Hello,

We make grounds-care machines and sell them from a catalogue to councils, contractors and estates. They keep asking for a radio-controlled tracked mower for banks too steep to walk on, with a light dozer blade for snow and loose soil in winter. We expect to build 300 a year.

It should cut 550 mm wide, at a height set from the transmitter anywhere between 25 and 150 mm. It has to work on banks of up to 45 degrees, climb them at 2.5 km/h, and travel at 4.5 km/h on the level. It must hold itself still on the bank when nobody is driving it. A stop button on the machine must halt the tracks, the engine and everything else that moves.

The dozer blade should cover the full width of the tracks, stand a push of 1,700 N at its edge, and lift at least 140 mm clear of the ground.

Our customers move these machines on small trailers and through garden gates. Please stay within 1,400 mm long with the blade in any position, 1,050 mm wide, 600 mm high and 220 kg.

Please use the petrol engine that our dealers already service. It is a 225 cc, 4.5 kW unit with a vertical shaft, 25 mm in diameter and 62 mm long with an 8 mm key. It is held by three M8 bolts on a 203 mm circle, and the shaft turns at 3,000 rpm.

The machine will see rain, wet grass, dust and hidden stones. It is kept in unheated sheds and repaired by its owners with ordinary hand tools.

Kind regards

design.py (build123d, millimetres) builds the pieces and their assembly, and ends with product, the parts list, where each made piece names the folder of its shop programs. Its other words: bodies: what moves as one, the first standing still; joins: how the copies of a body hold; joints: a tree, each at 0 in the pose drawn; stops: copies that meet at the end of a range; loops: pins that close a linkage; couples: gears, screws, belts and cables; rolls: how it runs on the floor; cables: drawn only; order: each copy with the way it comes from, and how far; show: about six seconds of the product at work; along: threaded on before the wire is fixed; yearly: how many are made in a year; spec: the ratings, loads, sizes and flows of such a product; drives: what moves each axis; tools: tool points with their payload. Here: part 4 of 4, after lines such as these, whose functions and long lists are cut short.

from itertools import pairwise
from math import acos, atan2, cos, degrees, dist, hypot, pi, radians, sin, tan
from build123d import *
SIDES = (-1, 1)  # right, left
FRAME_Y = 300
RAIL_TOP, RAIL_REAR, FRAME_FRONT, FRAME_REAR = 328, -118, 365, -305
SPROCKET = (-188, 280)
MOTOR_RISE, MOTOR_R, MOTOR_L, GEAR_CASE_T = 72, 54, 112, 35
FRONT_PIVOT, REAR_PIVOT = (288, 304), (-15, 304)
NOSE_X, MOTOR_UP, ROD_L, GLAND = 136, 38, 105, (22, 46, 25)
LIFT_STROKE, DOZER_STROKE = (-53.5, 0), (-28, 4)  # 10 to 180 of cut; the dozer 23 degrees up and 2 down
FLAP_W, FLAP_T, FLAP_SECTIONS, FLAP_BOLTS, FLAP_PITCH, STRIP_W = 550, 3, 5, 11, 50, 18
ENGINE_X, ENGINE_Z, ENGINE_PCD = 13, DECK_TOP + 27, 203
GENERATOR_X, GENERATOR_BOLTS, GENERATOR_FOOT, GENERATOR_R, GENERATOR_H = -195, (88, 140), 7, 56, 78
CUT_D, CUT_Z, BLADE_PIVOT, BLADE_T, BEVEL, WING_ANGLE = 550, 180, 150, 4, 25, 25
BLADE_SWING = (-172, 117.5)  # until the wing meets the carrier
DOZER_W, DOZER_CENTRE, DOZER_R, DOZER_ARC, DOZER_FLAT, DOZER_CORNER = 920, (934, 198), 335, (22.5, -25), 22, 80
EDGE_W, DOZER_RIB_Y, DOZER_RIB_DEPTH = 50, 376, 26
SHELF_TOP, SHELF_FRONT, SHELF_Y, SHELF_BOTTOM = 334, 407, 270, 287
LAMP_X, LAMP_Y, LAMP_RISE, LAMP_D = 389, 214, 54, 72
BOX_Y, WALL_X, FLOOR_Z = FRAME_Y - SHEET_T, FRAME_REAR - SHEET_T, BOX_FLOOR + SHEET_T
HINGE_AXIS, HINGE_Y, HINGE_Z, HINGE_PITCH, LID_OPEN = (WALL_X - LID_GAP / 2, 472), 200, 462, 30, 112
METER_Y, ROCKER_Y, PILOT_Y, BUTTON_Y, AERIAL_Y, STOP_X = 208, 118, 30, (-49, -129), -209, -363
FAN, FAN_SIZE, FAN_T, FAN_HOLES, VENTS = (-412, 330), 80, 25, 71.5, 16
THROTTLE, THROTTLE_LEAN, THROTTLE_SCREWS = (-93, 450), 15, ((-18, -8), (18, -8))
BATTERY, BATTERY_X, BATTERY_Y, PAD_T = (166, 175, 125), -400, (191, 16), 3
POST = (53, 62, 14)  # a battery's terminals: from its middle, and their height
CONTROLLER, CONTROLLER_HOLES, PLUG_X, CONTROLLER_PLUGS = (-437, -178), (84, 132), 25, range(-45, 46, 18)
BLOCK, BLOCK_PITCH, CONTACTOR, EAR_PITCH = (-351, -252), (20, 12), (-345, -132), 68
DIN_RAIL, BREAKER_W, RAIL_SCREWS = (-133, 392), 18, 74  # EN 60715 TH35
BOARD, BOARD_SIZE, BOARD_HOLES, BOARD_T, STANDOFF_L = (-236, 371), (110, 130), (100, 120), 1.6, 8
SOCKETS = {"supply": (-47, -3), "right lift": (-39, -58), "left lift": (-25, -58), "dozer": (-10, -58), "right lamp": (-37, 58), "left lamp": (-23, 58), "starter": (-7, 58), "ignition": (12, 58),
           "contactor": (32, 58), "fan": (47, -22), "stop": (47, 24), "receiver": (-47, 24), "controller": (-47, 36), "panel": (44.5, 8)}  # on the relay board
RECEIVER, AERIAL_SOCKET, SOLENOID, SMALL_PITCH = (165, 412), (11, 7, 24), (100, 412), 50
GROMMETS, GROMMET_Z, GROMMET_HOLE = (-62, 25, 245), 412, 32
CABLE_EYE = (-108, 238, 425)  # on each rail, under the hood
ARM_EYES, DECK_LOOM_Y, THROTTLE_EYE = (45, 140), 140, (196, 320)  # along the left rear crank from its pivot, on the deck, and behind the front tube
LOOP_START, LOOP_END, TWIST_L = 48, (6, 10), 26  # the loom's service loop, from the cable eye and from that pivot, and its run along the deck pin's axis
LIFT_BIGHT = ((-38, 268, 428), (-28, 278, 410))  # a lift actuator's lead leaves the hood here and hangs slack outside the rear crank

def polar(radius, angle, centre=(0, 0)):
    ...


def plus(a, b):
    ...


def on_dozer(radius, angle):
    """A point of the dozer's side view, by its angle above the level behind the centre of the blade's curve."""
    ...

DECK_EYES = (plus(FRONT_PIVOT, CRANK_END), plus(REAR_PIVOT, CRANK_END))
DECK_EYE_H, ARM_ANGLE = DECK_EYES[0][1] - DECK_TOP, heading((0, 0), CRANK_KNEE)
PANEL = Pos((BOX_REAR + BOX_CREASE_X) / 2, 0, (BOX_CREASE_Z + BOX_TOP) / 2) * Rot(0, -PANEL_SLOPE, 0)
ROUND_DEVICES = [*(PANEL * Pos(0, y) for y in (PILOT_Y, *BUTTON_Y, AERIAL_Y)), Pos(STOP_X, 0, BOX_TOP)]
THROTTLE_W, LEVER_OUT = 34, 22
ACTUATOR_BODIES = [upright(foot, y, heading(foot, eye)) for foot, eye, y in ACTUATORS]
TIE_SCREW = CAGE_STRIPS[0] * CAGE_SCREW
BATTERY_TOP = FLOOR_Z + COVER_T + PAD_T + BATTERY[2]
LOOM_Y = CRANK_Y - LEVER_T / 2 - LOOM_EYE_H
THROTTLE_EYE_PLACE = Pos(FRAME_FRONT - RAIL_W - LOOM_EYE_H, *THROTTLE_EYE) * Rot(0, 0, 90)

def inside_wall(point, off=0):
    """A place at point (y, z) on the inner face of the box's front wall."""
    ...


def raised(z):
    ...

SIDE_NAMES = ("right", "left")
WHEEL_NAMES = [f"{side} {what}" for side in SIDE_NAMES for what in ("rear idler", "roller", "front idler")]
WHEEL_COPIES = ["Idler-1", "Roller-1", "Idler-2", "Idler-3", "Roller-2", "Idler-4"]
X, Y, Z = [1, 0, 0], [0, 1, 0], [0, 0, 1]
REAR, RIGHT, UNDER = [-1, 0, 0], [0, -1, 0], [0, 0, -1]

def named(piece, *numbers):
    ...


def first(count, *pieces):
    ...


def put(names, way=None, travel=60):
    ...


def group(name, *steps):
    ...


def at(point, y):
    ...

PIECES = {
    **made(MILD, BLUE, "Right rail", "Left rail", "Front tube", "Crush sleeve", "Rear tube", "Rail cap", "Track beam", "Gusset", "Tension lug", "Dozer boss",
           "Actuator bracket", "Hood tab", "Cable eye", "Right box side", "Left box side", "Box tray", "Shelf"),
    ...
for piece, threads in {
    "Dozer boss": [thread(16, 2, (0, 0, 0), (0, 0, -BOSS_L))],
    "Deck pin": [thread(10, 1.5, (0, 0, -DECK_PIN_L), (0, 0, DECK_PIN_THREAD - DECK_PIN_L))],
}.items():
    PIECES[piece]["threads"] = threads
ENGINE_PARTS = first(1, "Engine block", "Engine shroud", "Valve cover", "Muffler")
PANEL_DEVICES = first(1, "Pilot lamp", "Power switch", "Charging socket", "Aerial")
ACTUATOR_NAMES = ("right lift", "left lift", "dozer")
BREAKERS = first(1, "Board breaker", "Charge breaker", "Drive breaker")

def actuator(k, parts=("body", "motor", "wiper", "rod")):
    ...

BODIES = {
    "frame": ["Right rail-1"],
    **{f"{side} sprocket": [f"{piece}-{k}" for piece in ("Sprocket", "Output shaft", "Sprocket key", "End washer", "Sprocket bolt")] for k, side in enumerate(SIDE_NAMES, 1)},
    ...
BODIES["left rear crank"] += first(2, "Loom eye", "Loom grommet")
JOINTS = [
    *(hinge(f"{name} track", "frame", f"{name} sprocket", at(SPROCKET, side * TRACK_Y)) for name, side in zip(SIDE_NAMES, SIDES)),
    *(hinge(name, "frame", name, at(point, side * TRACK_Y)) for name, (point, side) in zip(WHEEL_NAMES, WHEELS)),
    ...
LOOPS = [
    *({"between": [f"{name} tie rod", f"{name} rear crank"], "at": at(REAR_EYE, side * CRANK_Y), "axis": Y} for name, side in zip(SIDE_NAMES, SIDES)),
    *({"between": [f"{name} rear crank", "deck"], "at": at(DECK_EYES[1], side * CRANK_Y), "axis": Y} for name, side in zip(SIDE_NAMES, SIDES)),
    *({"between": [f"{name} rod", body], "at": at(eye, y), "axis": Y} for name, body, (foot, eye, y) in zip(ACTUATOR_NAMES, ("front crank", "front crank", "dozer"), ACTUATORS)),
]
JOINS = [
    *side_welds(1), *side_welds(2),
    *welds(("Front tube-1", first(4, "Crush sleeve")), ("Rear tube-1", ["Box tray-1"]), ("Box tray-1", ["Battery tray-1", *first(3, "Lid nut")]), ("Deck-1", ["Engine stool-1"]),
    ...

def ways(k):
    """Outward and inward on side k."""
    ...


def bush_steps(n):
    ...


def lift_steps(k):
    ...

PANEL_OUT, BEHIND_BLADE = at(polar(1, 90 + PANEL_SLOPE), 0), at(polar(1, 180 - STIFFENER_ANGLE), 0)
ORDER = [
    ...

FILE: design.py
    group("lamp bar", put("Shelf-1"), put(first(2, "Lamp grille"), Z), put(first(2, "Lamp cage"), Z, 120),
          put("Cage screw-1", list(Plane(TIE_SCREW).z_dir), 12), put("Cage nut-1", list(-Plane(TIE_SCREW).z_dir), 12),
          *(put([f"Lamp-{k}", f"Lens-{k}"], REAR, 80) for k in (1, 2)), put(first(2, "Lamp washer"), UNDER, 20), put(first(2, "Lamp bolt"), UNDER, 30)),
    put("@lamp bar", X, 100), put(first(4, "Shelf bolt"), REAR, 70), put(first(4, "Shelf washer"), X, 30), put(first(4, "Shelf nut"), X, 30),

    group("front crank", put("Cross tube-1"), *(put(f"{piece}-{k}", ways(k)[0]) for piece in ("Front crank", "Cheek", "Tube plug") for k in (1, 2)), *bush_steps(1), *bush_steps(2)),
    put("@front crank", Z, 200),
    group("rear crank 1", put("Rear crank-1"), *bush_steps(3)), put("@rear crank 1", UNDER, 330),
    group("rear crank 2", put("Rear crank-2"), put(first(2, "Loom eye"), RIGHT), *bush_steps(4)), put("@rear crank 2", UNDER, 330),
    *(put(named("Crank pin", k, k + 2), ways(k)[0], 80) for k in (1, 2)), put(first(4, "Crank clip"), Z, 30),

    group("deck", put("Deck-1"), put(first(2, "Backing strip"), UNDER), put("Deck side-1", RIGHT), put("Deck side-2", Y), put(first(4, "Skid"), UNDER), put([*first(4, "Deck lug"), "Deck eye-1"], Z),
          group("stool", put("Engine stool-1"), put(first(6, "Stool nut"), UNDER, 30)), put("@stool", Z), put(first(3, "Engine sleeve"), Z, 40),
          put(["Generator-1", "Generator rotor-1"], Z), put(first(4, "Generator washer"), Z, 20), put(first(4, "Generator bolt"), Z, 25),
          put([*ENGINE_PARTS, "Crankshaft-1"], Z, 130), put(first(3, "Engine washer"), UNDER, 20), put(first(3, "Engine bolt"), UNDER, 60),
          {"put": ["Cutter key-1"], "path": [[6, 0, 0], [0, 0, -80]]}, put("Cutter hub-1", UNDER, 80),
          {"put": ["Belt-1"], "in_place": "wound"},  # the endless belt goes in at the stool's rear end, and over its pulleys as these come in, with the generator slid forward
          put("Belt guard-1", Z), put(first(2, "Guard bolt"), Z, 20),
          group("cutter", put("Carrier-1"), put(first(2, "Blade"), UNDER, 30), put(first(2, "Blade bolt"), UNDER, 30), put(first(2, "Blade washer"), Z, 30), put(first(2, "Blade nut"), Z, 30)),
          put("@cutter", UNDER), put(first(2, "Carrier washer"), UNDER, 20), put(first(2, "Carrier bolt"), UNDER, 30), put("Retainer-1", UNDER, 20), put("Cutter bolt-1", UNDER, 40),
          *(step for k, flap_copy, way in ((1, "Front flap-1", X), (2, "Flap-1", REAR))
            for step in (put(flap_copy, way), put(f"Flap strip-{k}", way), put(first(k * FLAP_BOLTS, "Flap bolt")[-FLAP_BOLTS:], way, 20)))),
    put("@deck", UNDER, 500),  # the frame hangs on a hoist for this
    *({"put": named(piece, k, k + 2), "path": [[0, -25 * side, 0], [25, 0, 0], [0, 0, 300]]} for k, side in enumerate(SIDES, 1) for piece in ("Deck washer", "Deck bolt")),
    *lift_steps(1), *lift_steps(2),

    put(first(2, "Loom grommet"), at(polar(1, ARM_ANGLE), 0), 20), put("Loom grommet-3", Y, 20), put("Loom grommet-4", Z, 20),
    put(first(5, "Grommet"), X, 20), put(["Controller-1", "Distribution block-1", "Contactor-1"], Z, 250), put(first(8, "Floor screw"), Z, 20), put(first(8, "Floor nut"), UNDER, 8),
    put(["Breaker rail-1", "Receiver-1"], REAR), put("Starter solenoid-1", X, 20), put(first(4, "Wall screw"), REAR, 20), put(named("Wall screw", 5, 6), X, 20),
    put(first(4, "Wall nut"), X, 15), put(named("Wall nut", 5, 6), REAR, 15),
    *(put(breaker, REAR, 250) for breaker in BREAKERS),
    put(first(4, "Standoff"), REAR, 20), put("Relay board-1", REAR), put(first(4, "Board screw"), REAR, 20),
    put(["Fan-1", "Fan rotor-1"], Z, 200), put(first(4, "Fan screw"), RIGHT, 50), put(first(4, "Fan nut"), Y, 12),
    put("Battery pad-1", Z, 40), *({"put": [battery], "path": [[0, 0, 16], [-8, 0, 0], [0, 0, 10], [-220, 0, 0]]} for battery in first(2, "Battery")), put("Battery bar-1", Z, 120), put(first(2, "Battery bolt"), Z, 150),
    group("lid", put("Lid-1"), put("Meter-1", PANEL_OUT), put(["Light switch-1", "Rocker-1"], PANEL_OUT), put(PANEL_DEVICES, PANEL_OUT),
          put(first(4, "Panel nut"), [-v for v in PANEL_OUT], 45), put(["Stop switch-1", "Stop button-1"], Z), put("Panel nut-5", UNDER, 40), put("Stop contacts-1", UNDER, 30),
          *(put([f"Wall leaf-{k}", f"Lid leaf-{k}"], X, 20) for k in (1, 2)), put(first(4, "Leaf bolt"), REAR, 15), *(put(f"Side seal-{k}", ways(k)[0], 20) for k in (1, 2))),
    put("Lid seal-1", Z, 40), {"put": ["@lid"], "path": [[-10, 0, 0], [0, 0, 250]]}, put(first(4, "Hinge screw"), X, 20), put(first(3, "Lid screw"), REAR, 20),
    group("hood", put("Hood-1"), put(["Throttle-1", "Throttle lever-1"], Y), put(first(2, "Throttle screw"), RIGHT, 20)),
    put("@hood", Z, 200), *(put(f"Hood bolt-{2 * k - 1}", ways(k)[0], 60) for k in (1, 2)), put(named("Hood bolt", 2, 4), X, 30),
    {"put": first(2, "Track"), "in_place": "wound"},  # the endless tracks are levered on from the side with the idlers slid in, and then tensioned

    group("dozer", put("Dozer blade-1"), put("Dozer edge-1", X), put([*first(2, "Dozer rib", "Dozer arm"), "Stiffener-1"], REAR), put(first(2, "Dozer brace"), REAR), *(put(lug, BEHIND_BLADE) for lug in first(2, "Dozer lug"))),
    {"put": actuator(3), "path": [[9, 0, 0], [0, 0, 150]]}, put("Fork pin-3", RIGHT, 40), put("Pin clip-3", Z, 20),
    put("@dozer", X, 300), *(put(f"Dozer {piece}-{k}", ways(k)[0], 45) for k in (1, 2) for piece in ("sleeve", "washer", "bolt")),
    put("Fork pin-4", RIGHT, 40), put("Pin clip-4", Z, 20),
]


def run(body, d, *corners):
    """Points and directions along a polyline whose corners are rounded as widely as its legs allow."""
    points = [Vector(c) for c in corners]
    legs = [b - a for a, b in zip(points, points[1:])]
    turns = [0, *(radians(a.get_angle(b)) for a, b in zip(legs, legs[1:])), 0]
    room = [leg.length / max(tan(a / 2) + tan(b / 2), 1e-6) for leg, a, b in zip(legs, turns, turns[1:])]
    stations = [(points[0], legs[0])]
    for k in range(1, len(legs)):
        r, half, a, b = min(room[k - 1], room[k], 16 * d), turns[k] / 2, legs[k - 1].normalized(), legs[k].normalized()
        middle = [(points[k] + (b - a) * r * (1 - cos(half)) / sin(2 * half), a + b)] if half > 0.3 else []
        stations += [(points[k] - a * r * tan(half), a), *middle, (points[k] + b * r * tan(half), b)]
    stations.append((points[-1], legs[-1]))
    kept = [s for s, following in zip(stations, stations[1:]) if (s[0] - following[0]).length > 1] + stations[-1:]
    return [[body, [round(v, 1) for v in point], [round(v, 3) for v in way.normalized()]] for point, way in kept]


def cable(d, *corners, colour="black", on="frame", then=()):
    """A cable on one body; then lists (body, corners) for its further stretches, each beyond a free bight."""
    return {"d": d, "finish": f"{colour} rubber", "through": [station for body, points in ((on, corners), *then) for station in run(body, d, *points)]}


def socket(name, out):
    """From a plug on the relay board, straight back to x = out."""
    u, v = SOCKETS[name]
    return (WALL_X - STANDOFF_L - BOARD_T - 6, BOARD[0] - u, BOARD[1] + v), (out, BOARD[0] - u, BOARD[1] + v)


def grommet(k, across, up, inside, outside):
    return [(x, GROMMETS[k] + across, GROMMET_Z + up) for x in (inside, WALL_X - 3, FRAME_REAR + 3, outside)]


def eye(side, out, up):
    """Through the grommet of a rail's cable eye, where the loom is tied."""
    return [(CABLE_EYE[0] + x, side * (CABLE_EYE[1] + out), CABLE_EYE[2] + up) for x in (-22, 22)]


def lift_bight(side):
    """From a rail's cable eye into the hanging bight that lets a lift actuator swivel."""
    return [(x, side * y, z) for x, y, z in LIFT_BIGHT]


def rise(point, z):
    return point, (*point[:2], z)


def into(point, z):
    return rise(point, z)[::-1]

def gland(k):
    """The way into the elbow gland on actuator k's gearbox."""
    return [(f"{ACTUATOR_NAMES[k]} actuator", [tuple((ACTUATOR_BODIES[k] * Pos(GLAND) * Pos(-back, 0)).position) for back in (20, 9)])]


def device(place, depth, across=0):
    """The way into the back of a panel device."""
    return [tuple((place * Pos(0, across, -z)).position) for z in (depth + 14, depth)]


POSTS = [(BATTERY_X + POST[0], y + side * POST[1], BATTERY_TOP + POST[2]) for y in BATTERY_Y[::-1] for side in SIDES]  # plus, link, link, minus
RING_LUGS = [(x, y, z + 4) for x, y, z in POSTS]
PLUS, MINUS = ([(BLOCK[0] + x, BLOCK[1] + (k - 1.5) * BLOCK_PITCH[1], FLOOR_Z + 26) for k in range(4)] for x in (-BLOCK_PITCH[0] / 2, BLOCK_PITCH[0] / 2))
PLUGS = [(CONTROLLER[0] + PLUG_X, CONTROLLER[1] + y, FLOOR_Z + 54) for y in CONTROLLER_PLUGS]
STUDS = [(CONTACTOR[0], CONTACTOR[1] + side * 14, FLOOR_Z + 52) for side in SIDES]
STUD_LUG = (STUDS[1][0] - 5, STUDS[1][1] + 3, STUDS[1][2] - 3)
FEEDS, OUTLETS = ([(WALL_X - 27, DIN_RAIL[0] + k * BREAKER_W, DIN_RAIL[1] + 40 * end) for k in (-1, 0, 1)] for end in (1, -1))  # the breakers of board, generator and drives
MOTOR_PLUGS = [(SPROCKET[0], side * (FRAME_Y - MOTOR_L - 14), SPROCKET[1] + MOTOR_RISE + 24) for side in SIDES]
LAMP_BACKS = [(LAMP_X - 22, side * (LAMP_Y + 19), SHELF_TOP + LAMP_RISE - 8) for side in SIDES]
SOLENOID_STUDS = [(FRAME_REAR + 26, SOLENOID[0] + side * 9, SOLENOID[1] + 38.5) for side in SIDES]


def engine_lead(d, start, out, up, turn, *end):
    """From the left cable eye to the deck; out and up give its place in the loom, and turn the y at which it heads forward on the stool.
    A service loop swings round past the left rear crank's pivot into the eyes on its arm. From there the lead enters the deck's eye along the deck pin's axis, where the lift only twists it."""
    y, x, z = LOOM_Y + out, DECK_EYES[1][0] - out, DECK_EYES[1][1] + up
    arm = [plus(LOOP_END, (-up, up)), *(polar(r, ARM_ANGLE, (0, up)) for r in (10, ARM_EYES[0], ARM_EYES[1] + 10))]
    return cable(d, *start, (CABLE_EYE[0] + LOOP_START, *start[-1][1:]),
                 then=[("left rear crank", [*(at(plus(REAR_PIVOT, point), y) for point in arm), (x, y - 10, z), (x, DECK_LOOM_Y + TWIST_L, z)]), ("deck", [(x, DECK_LOOM_Y, z), (x, turn, z), *end])])


# Rails. 24 V, 30 Ah from two lead-acid batteries in series. Three breakers hang on the plus post:
#   charge breaker, 80 A, to the generator, 28 V, 70 A (16 mm2), which covers both track motors at their rated 750 W and all small loads. It always sees the battery, and no load without its breaker.
#   drive breaker, 100 A, to the contactor's first stud (16 mm2), on which hangs the starter, 50 A through its solenoid (10 mm2).
#   Beyond the contactor lie only the distribution block and the controller (16 mm2), so nothing feeds the tracks once it drops or that breaker trips.
#   board breaker, 16 A, to the relay board (2.5 mm2). A 1.1 A fuse there feeds the power switch, and that the 5 V, 1 A converter (processor, receiver), meter, pilot lamp and stop button.
# Track motors, 31 A rated at 28 V and 57 A peak for seconds: one controller channel each; phases, Hall sensors and the 0.8 A brake share one cable.
# Lift actuators, 2 x 3 A: 16 A relays K1 and K2. Dozer actuator, 4 A: K3 and K4. All four are fed through K9; each actuator has a resettable fuse against a stall, and its limit switches built in.
# Lamps, 2 x 0.75 A: K5. Starter solenoid, 3 A: K6. Contactor coil, 0.4 A: K8; each behind a resettable fuse. Ignition earth: K7's closed contact. The engine's earth lead is the return of starter and generator (16 mm2).
# The stop button's closed contact feeds the fan and all relay coils, so it drops the contactor (the brakes fall in), cuts the actuators by two contacts in series and stops the engine and the fan.
# Each plug is keyed to its own power socket on the relay board, and its lead is marked.
# The panel lead also serves the light switch, and the charging socket (2 A, behind a fuse and a diode); the receiver's lead carries 5 V and its serial signal, and a coaxial lead joins it to the aerial in the lid.
# A lead with several cores is drawn as one cable, without its lugs and ties
CABLES = [
    cable(8, RING_LUGS[1], (-347, 103, 404), RING_LUGS[2]),
    cable(8, *rise(POSTS[0], 440), (-404, -54, 440), (-398, -107, 461), *into(FEEDS[2], 461), colour="red"),
    cable(8, RING_LUGS[0], (-424, -56, 398), (-420, -124, 404), (-392, -133, 461), *into(FEEDS[1], 461), colour="red"),
    cable(8, *rise(OUTLETS[2], 338), *into(STUDS[1], 316), colour="red"),
    cable(8, *rise(STUDS[0], 336), *into(PLUS[3], 336), colour="red"),
    cable(8, *rise(PLUS[1], 336), *into(PLUGS[1], 336), colour="red"),
    cable(8, *rise(MINUS[0], 348), *into(PLUGS[0], 348)),
    cable(8, *rise(POSTS[3], 430), (-368, 205, 424), (-368, 150, 390), (-368, -70, 390), (-400, -125, 362), (-366, -200, 350), *into(MINUS[3], 348)),
    cable(4, *rise((FEEDS[0][0] - 18, *FEEDS[0][1:]), 447), *into((FEEDS[1][0] + 9, *FEEDS[1][1:]), 447), colour="red"),
    cable(4, *rise(OUTLETS[0], 334), (-362, -165, 334), *socket("supply", -362)[::-1], colour="red"),
    cable(4, *rise(MINUS[2], 300), (-374, -236, 300), (-374, -194, 330), *[(x, y - 5, z) for x, y, z in socket("supply", -372)[::-1]]),

    cable(12, *rise(PLUGS[4], 398), *grommet(0, 0, -7, -385, SPROCKET[0]), MOTOR_PLUGS[0]),
    cable(12, *rise(PLUGS[2], 432), *grommet(1, 0, -6, -392, SPROCKET[0]), MOTOR_PLUGS[1]),
    cable(4, *socket("controller", -368), (-368, -172, 365), *into(PLUGS[3], 335)),
    cable(4, *socket("contactor", -380), (-385, -200, 350), (-385, -150, 280), (CONTACTOR[0] - 21, -146, 280)),
    cable(3, *socket("fan", -365), (-365, -283, 392), (-392, -283, 392), (-392, -283, FAN[1] + FAN_SIZE / 2)),

    cable(6, *socket("right lift", -385), (-385, -170, 430), *grommet(0, -7, 5, -375, -270), (-200, -225, 421), *eye(-1, 6, -4), *lift_bight(-1), then=gland(0)),
    cable(6, *socket("left lift", -398), (-394, -170, 442), (-394, 100, 430), *grommet(2, 8, 4, -380, -260), *eye(1, 8, -2), *lift_bight(1), then=gland(1)),
    cable(6, *socket("dozer", -392), (-384, -190, 450), *grommet(0, 7, 5, -370, -255), (-180, -215, 421), *eye(-1, -6, -4), (-20, -240, 412), (150, -226, 380), (335, -222, 366), (338, -110, 366), (340, -80, 368), then=gland(2)),
    cable(5, *socket("right lamp", -362), *grommet(0, 0, 10.5, -362, -262), (-190, -222, 432), *eye(-1, 0, 6), (-20, -252, 416), (150, -236, 386), (300, -233, 380), LAMP_BACKS[0]),
    cable(5, *socket("left lamp", -372), (-386, -60, 442), (-386, 100, 438), *grommet(2, 2, 10, -370, -260), *eye(1, 5, 7), (-20, 254, 420), (150, 238, 392), (300, 233, 380), LAMP_BACKS[1]),

    cable(7, STUD_LUG, (-376, -108, 299), (-374, -104, 418), *grommet(1, -7, 6, -374, -272), (-272, 45, 451), SOLENOID_STUDS[0], colour="red"),
    cable(4, *socket("starter", -380), (-400, -60, 432), *grommet(1, 7, 6, -400, -280), (-280, SOLENOID[0] - 18, 418)),
    engine_lead(7, [SOLENOID_STUDS[1], (-279, 165, 451), (-215, 222, 432), *eye(1, -8, 2)], 0, -4, 113, (-135, 113, 254), (-110, 132, 295), (-69, 132, 295)),
    engine_lead(8, [RING_LUGS[3], *grommet(2, 4, -8, -330, -285)[1:], (-250, 243, 416), *eye(1, 1, -9)], 4, 2.5, 100, (-120, 100, 254), (-52, 90, 260)),
    engine_lead(8, [*rise(OUTLETS[1], 324), (-430, -120, 324), (-436, -100, 398), (-410, -20, 398), (-396, 100, 398), *grommet(2, -7, -4, -390, -275), (-230, 233, 416), *eye(1, -7, -6)], -4, 2.5, 112,
                (GENERATOR_X, 104, 286), (GENERATOR_X, GENERATOR_R + 12, 286)),
    engine_lead(3, [*socket("ignition", -376), (-390, -60, 448), (-390, 100, 444), *grommet(2, -7, 6, -376, -270), *eye(1, -2, 9)], 5.5, -4, 93, (-125, 93, 252), (-100, 80, 315), (-65, 50, 315)),
    # The throttle's Bowden cable is tied in its eye, which is farthest from the engine with the deck raised, and hangs in a free bight from there
    cable(5, (THROTTLE[0] + 10, FRAME_Y + THROTTLE_W / 2, 402), (0, 317, 402), (50, 232, 428),
          *(tuple((THROTTLE_EYE_PLACE * Pos(0, back, up)).position) for back, up in ((0, 46), (0, 0), (0, -12), (5, -24))), then=[("deck", [(68, 122, 304), (58, 84, 318)])]),

    cable(3, *socket("receiver", -395), (-400, -60, 424), (-398, 90, 410), (-350, RECEIVER[0], 410), (WALL_X - 16, RECEIVER[0], 410)),
    # The three leads to the lid run along its hinge in a long bight, which takes the whole opening
    cable(4, *socket("stop", -352), (-352, -283, 464), (-374, -283, 455), then=[("lid", [(STOP_X - 6, -36, 452), (STOP_X, -20, 452)])]),
    cable(6, *socket("panel", -362), then=[("lid", [(-343, 30, 468), (-343, 170, 468), (-385, 225, 402), *device(PANEL * Pos(0, METER_Y), 14, 16)])]),
    cable(3, *(tuple((inside_wall(RECEIVER) * Pos(AERIAL_SOCKET) * raised(out)).position) for out in (0, 16)), (-345, 140, 448), (-340, 90, 452),
          then=[("lid", [(-333, -150, 470), (-333, -185, 470), (-392, -200, 466), (-414, -215, 430), *device(ROUND_DEVICES[3], 14)])]),
    *(cable(3, *device(a, depth, 4)[::-1], *device(b, following, -4), on="lid") for (a, depth), (b, following) in
      pairwise(((ROUND_DEVICES[2], 32), (ROUND_DEVICES[1], 32), (ROUND_DEVICES[0], 40), (PANEL * Pos(0, ROCKER_Y), 24), (PANEL * Pos(0, METER_Y), 14)))),
]

DOZER_TIP = at(polar(EDGE_W, 270 - DOZER_ARC[1], on_dozer(DOZER_R, DOZER_ARC[1])), 0)

product = {
    "name": "Radio-controlled tracked slope mower, 550 mm, with dozer blade",
    "yearly": 300,
    "pieces": PIECES,
    "bodies": BODIES,
    "joins": JOINS,
    "joints": JOINTS,
    "loops": LOOPS,
    "stops": [{"joint": "lid", "at": LID_OPEN, "between": ["Stop switch-1", "Hood-1"]},
              *({"joint": f"blade {k}", "at": angle, "between": [f"Blade-{k}", "Carrier-1"]} for k in (1, 2) for angle in BLADE_SWING)],
    "couples": [
        *({"follows": name, "drive": f"{SIDE_NAMES[k // 3]} track", "between": [copy, f"Sprocket-{k // 3 + 1}"], "belt": f"Track-{k // 3 + 1}"} for k, (name, copy) in enumerate(zip(WHEEL_NAMES, WHEEL_COPIES))),
        {"follows": "generator", "drive": "cutter", "between": ["Generator rotor-1", "Cutter hub-1"], "belt": "Belt-1"},
    ],
    "drives": [
        # 2.39 N m x 38 x 0.92 holds to 3 km/h, and 45 degrees take 77; the high range reaches 5 km/h at the same 750 W, with 52 N m
        *({"joint": f"{side} track", "by": [f"Gear case-{k}", f"Output shaft-{k}"], "rated": 83, "peak": 150, "speed": 760, "brake": True} for k, side in enumerate(SIDE_NAMES, 1)),
        # an actuator has no brake: its self-locking screw holds it, and its limit switches are set to the range
        *({"joint": f"{name} stroke", "by": actuator(k, ("body", "rod")), "rated": force, "peak": force, "speed": speed, "brake": True}
          for k, name, force, speed in zip((1, 2, 3), ACTUATOR_NAMES, (1500, 1500, 5000), (10, 10, 5))),
        {"joint": "cutter", "by": ["Engine block-1", "Crankshaft-1"], "rated": 14, "peak": 14, "speed": 18000},
        {"joint": "fan", "by": ["Fan-1", "Fan rotor-1"], "rated": 0.003, "peak": 0.005, "speed": 18000},
    ],
    "tools": [{"on": "Dozer edge-1", "at": DOZER_TIP, "payload_kg": 5},  # snow that rides on the blade
              {"on": "Carrier-1", "at": [ENGINE_X, 0, CUT_Z], "payload_kg": 0}],
    "rolls": {"along": X, "wheels": [[name, copy] for name, copy in zip(WHEEL_NAMES, WHEEL_COPIES) if "idler" in name], "driven_by": "right rear idler"},
    "cables": CABLES,
    "order": ORDER,
    "show": [
        {"move": {"dozer stroke": DOZER_STROKE[0], "throttle": -30, "cutter": 360}, "light": True, "seconds": 1},
        {"move": {"right lift stroke": -24, "cutter": 1440}, "seconds": 1.2},
        {"move": {"right track": 360, "left track": 360, "cutter": 3240, "fan": 1800}, "seconds": 2, "steady": True},
        {"move": {"right lift stroke": 0, "dozer stroke": 3, "throttle": 0, "cutter": 3960}, "seconds": 1.3},
        {"move": {"right track": 540, "left track": 540}, "seconds": 1},
    ],
    "spec": {
        "grams": 180000, "volts": 24, "hot": {"Muffler-1": 300},
        "size": [1150, 920, 540],
        "mates": [["Engine stool-1", f"PCD {ENGINE_PCD}"]],
        "loads": [{"on": "Dozer edge-1", "newtons": 1700, "way": REAR, "at": DOZER_TIP},  # all that the tracks can push, at a grip of 0.9
                  *({"joint": f"{side} track", "newton_metres": 150} for side in SIDE_NAMES), {"joint": "cutter", "newton_metres": 14}],
        "work": [{"drive": "right lift stroke", "by": "motor", "out": "front crank", "travel": 45, "newtons": 125000, "rated": 3000},
                 {"drive": "dozer stroke", "by": "motor", "out": "dozer", "travel": 25, "newtons": 62000, "rated": 5000}],
    },
}
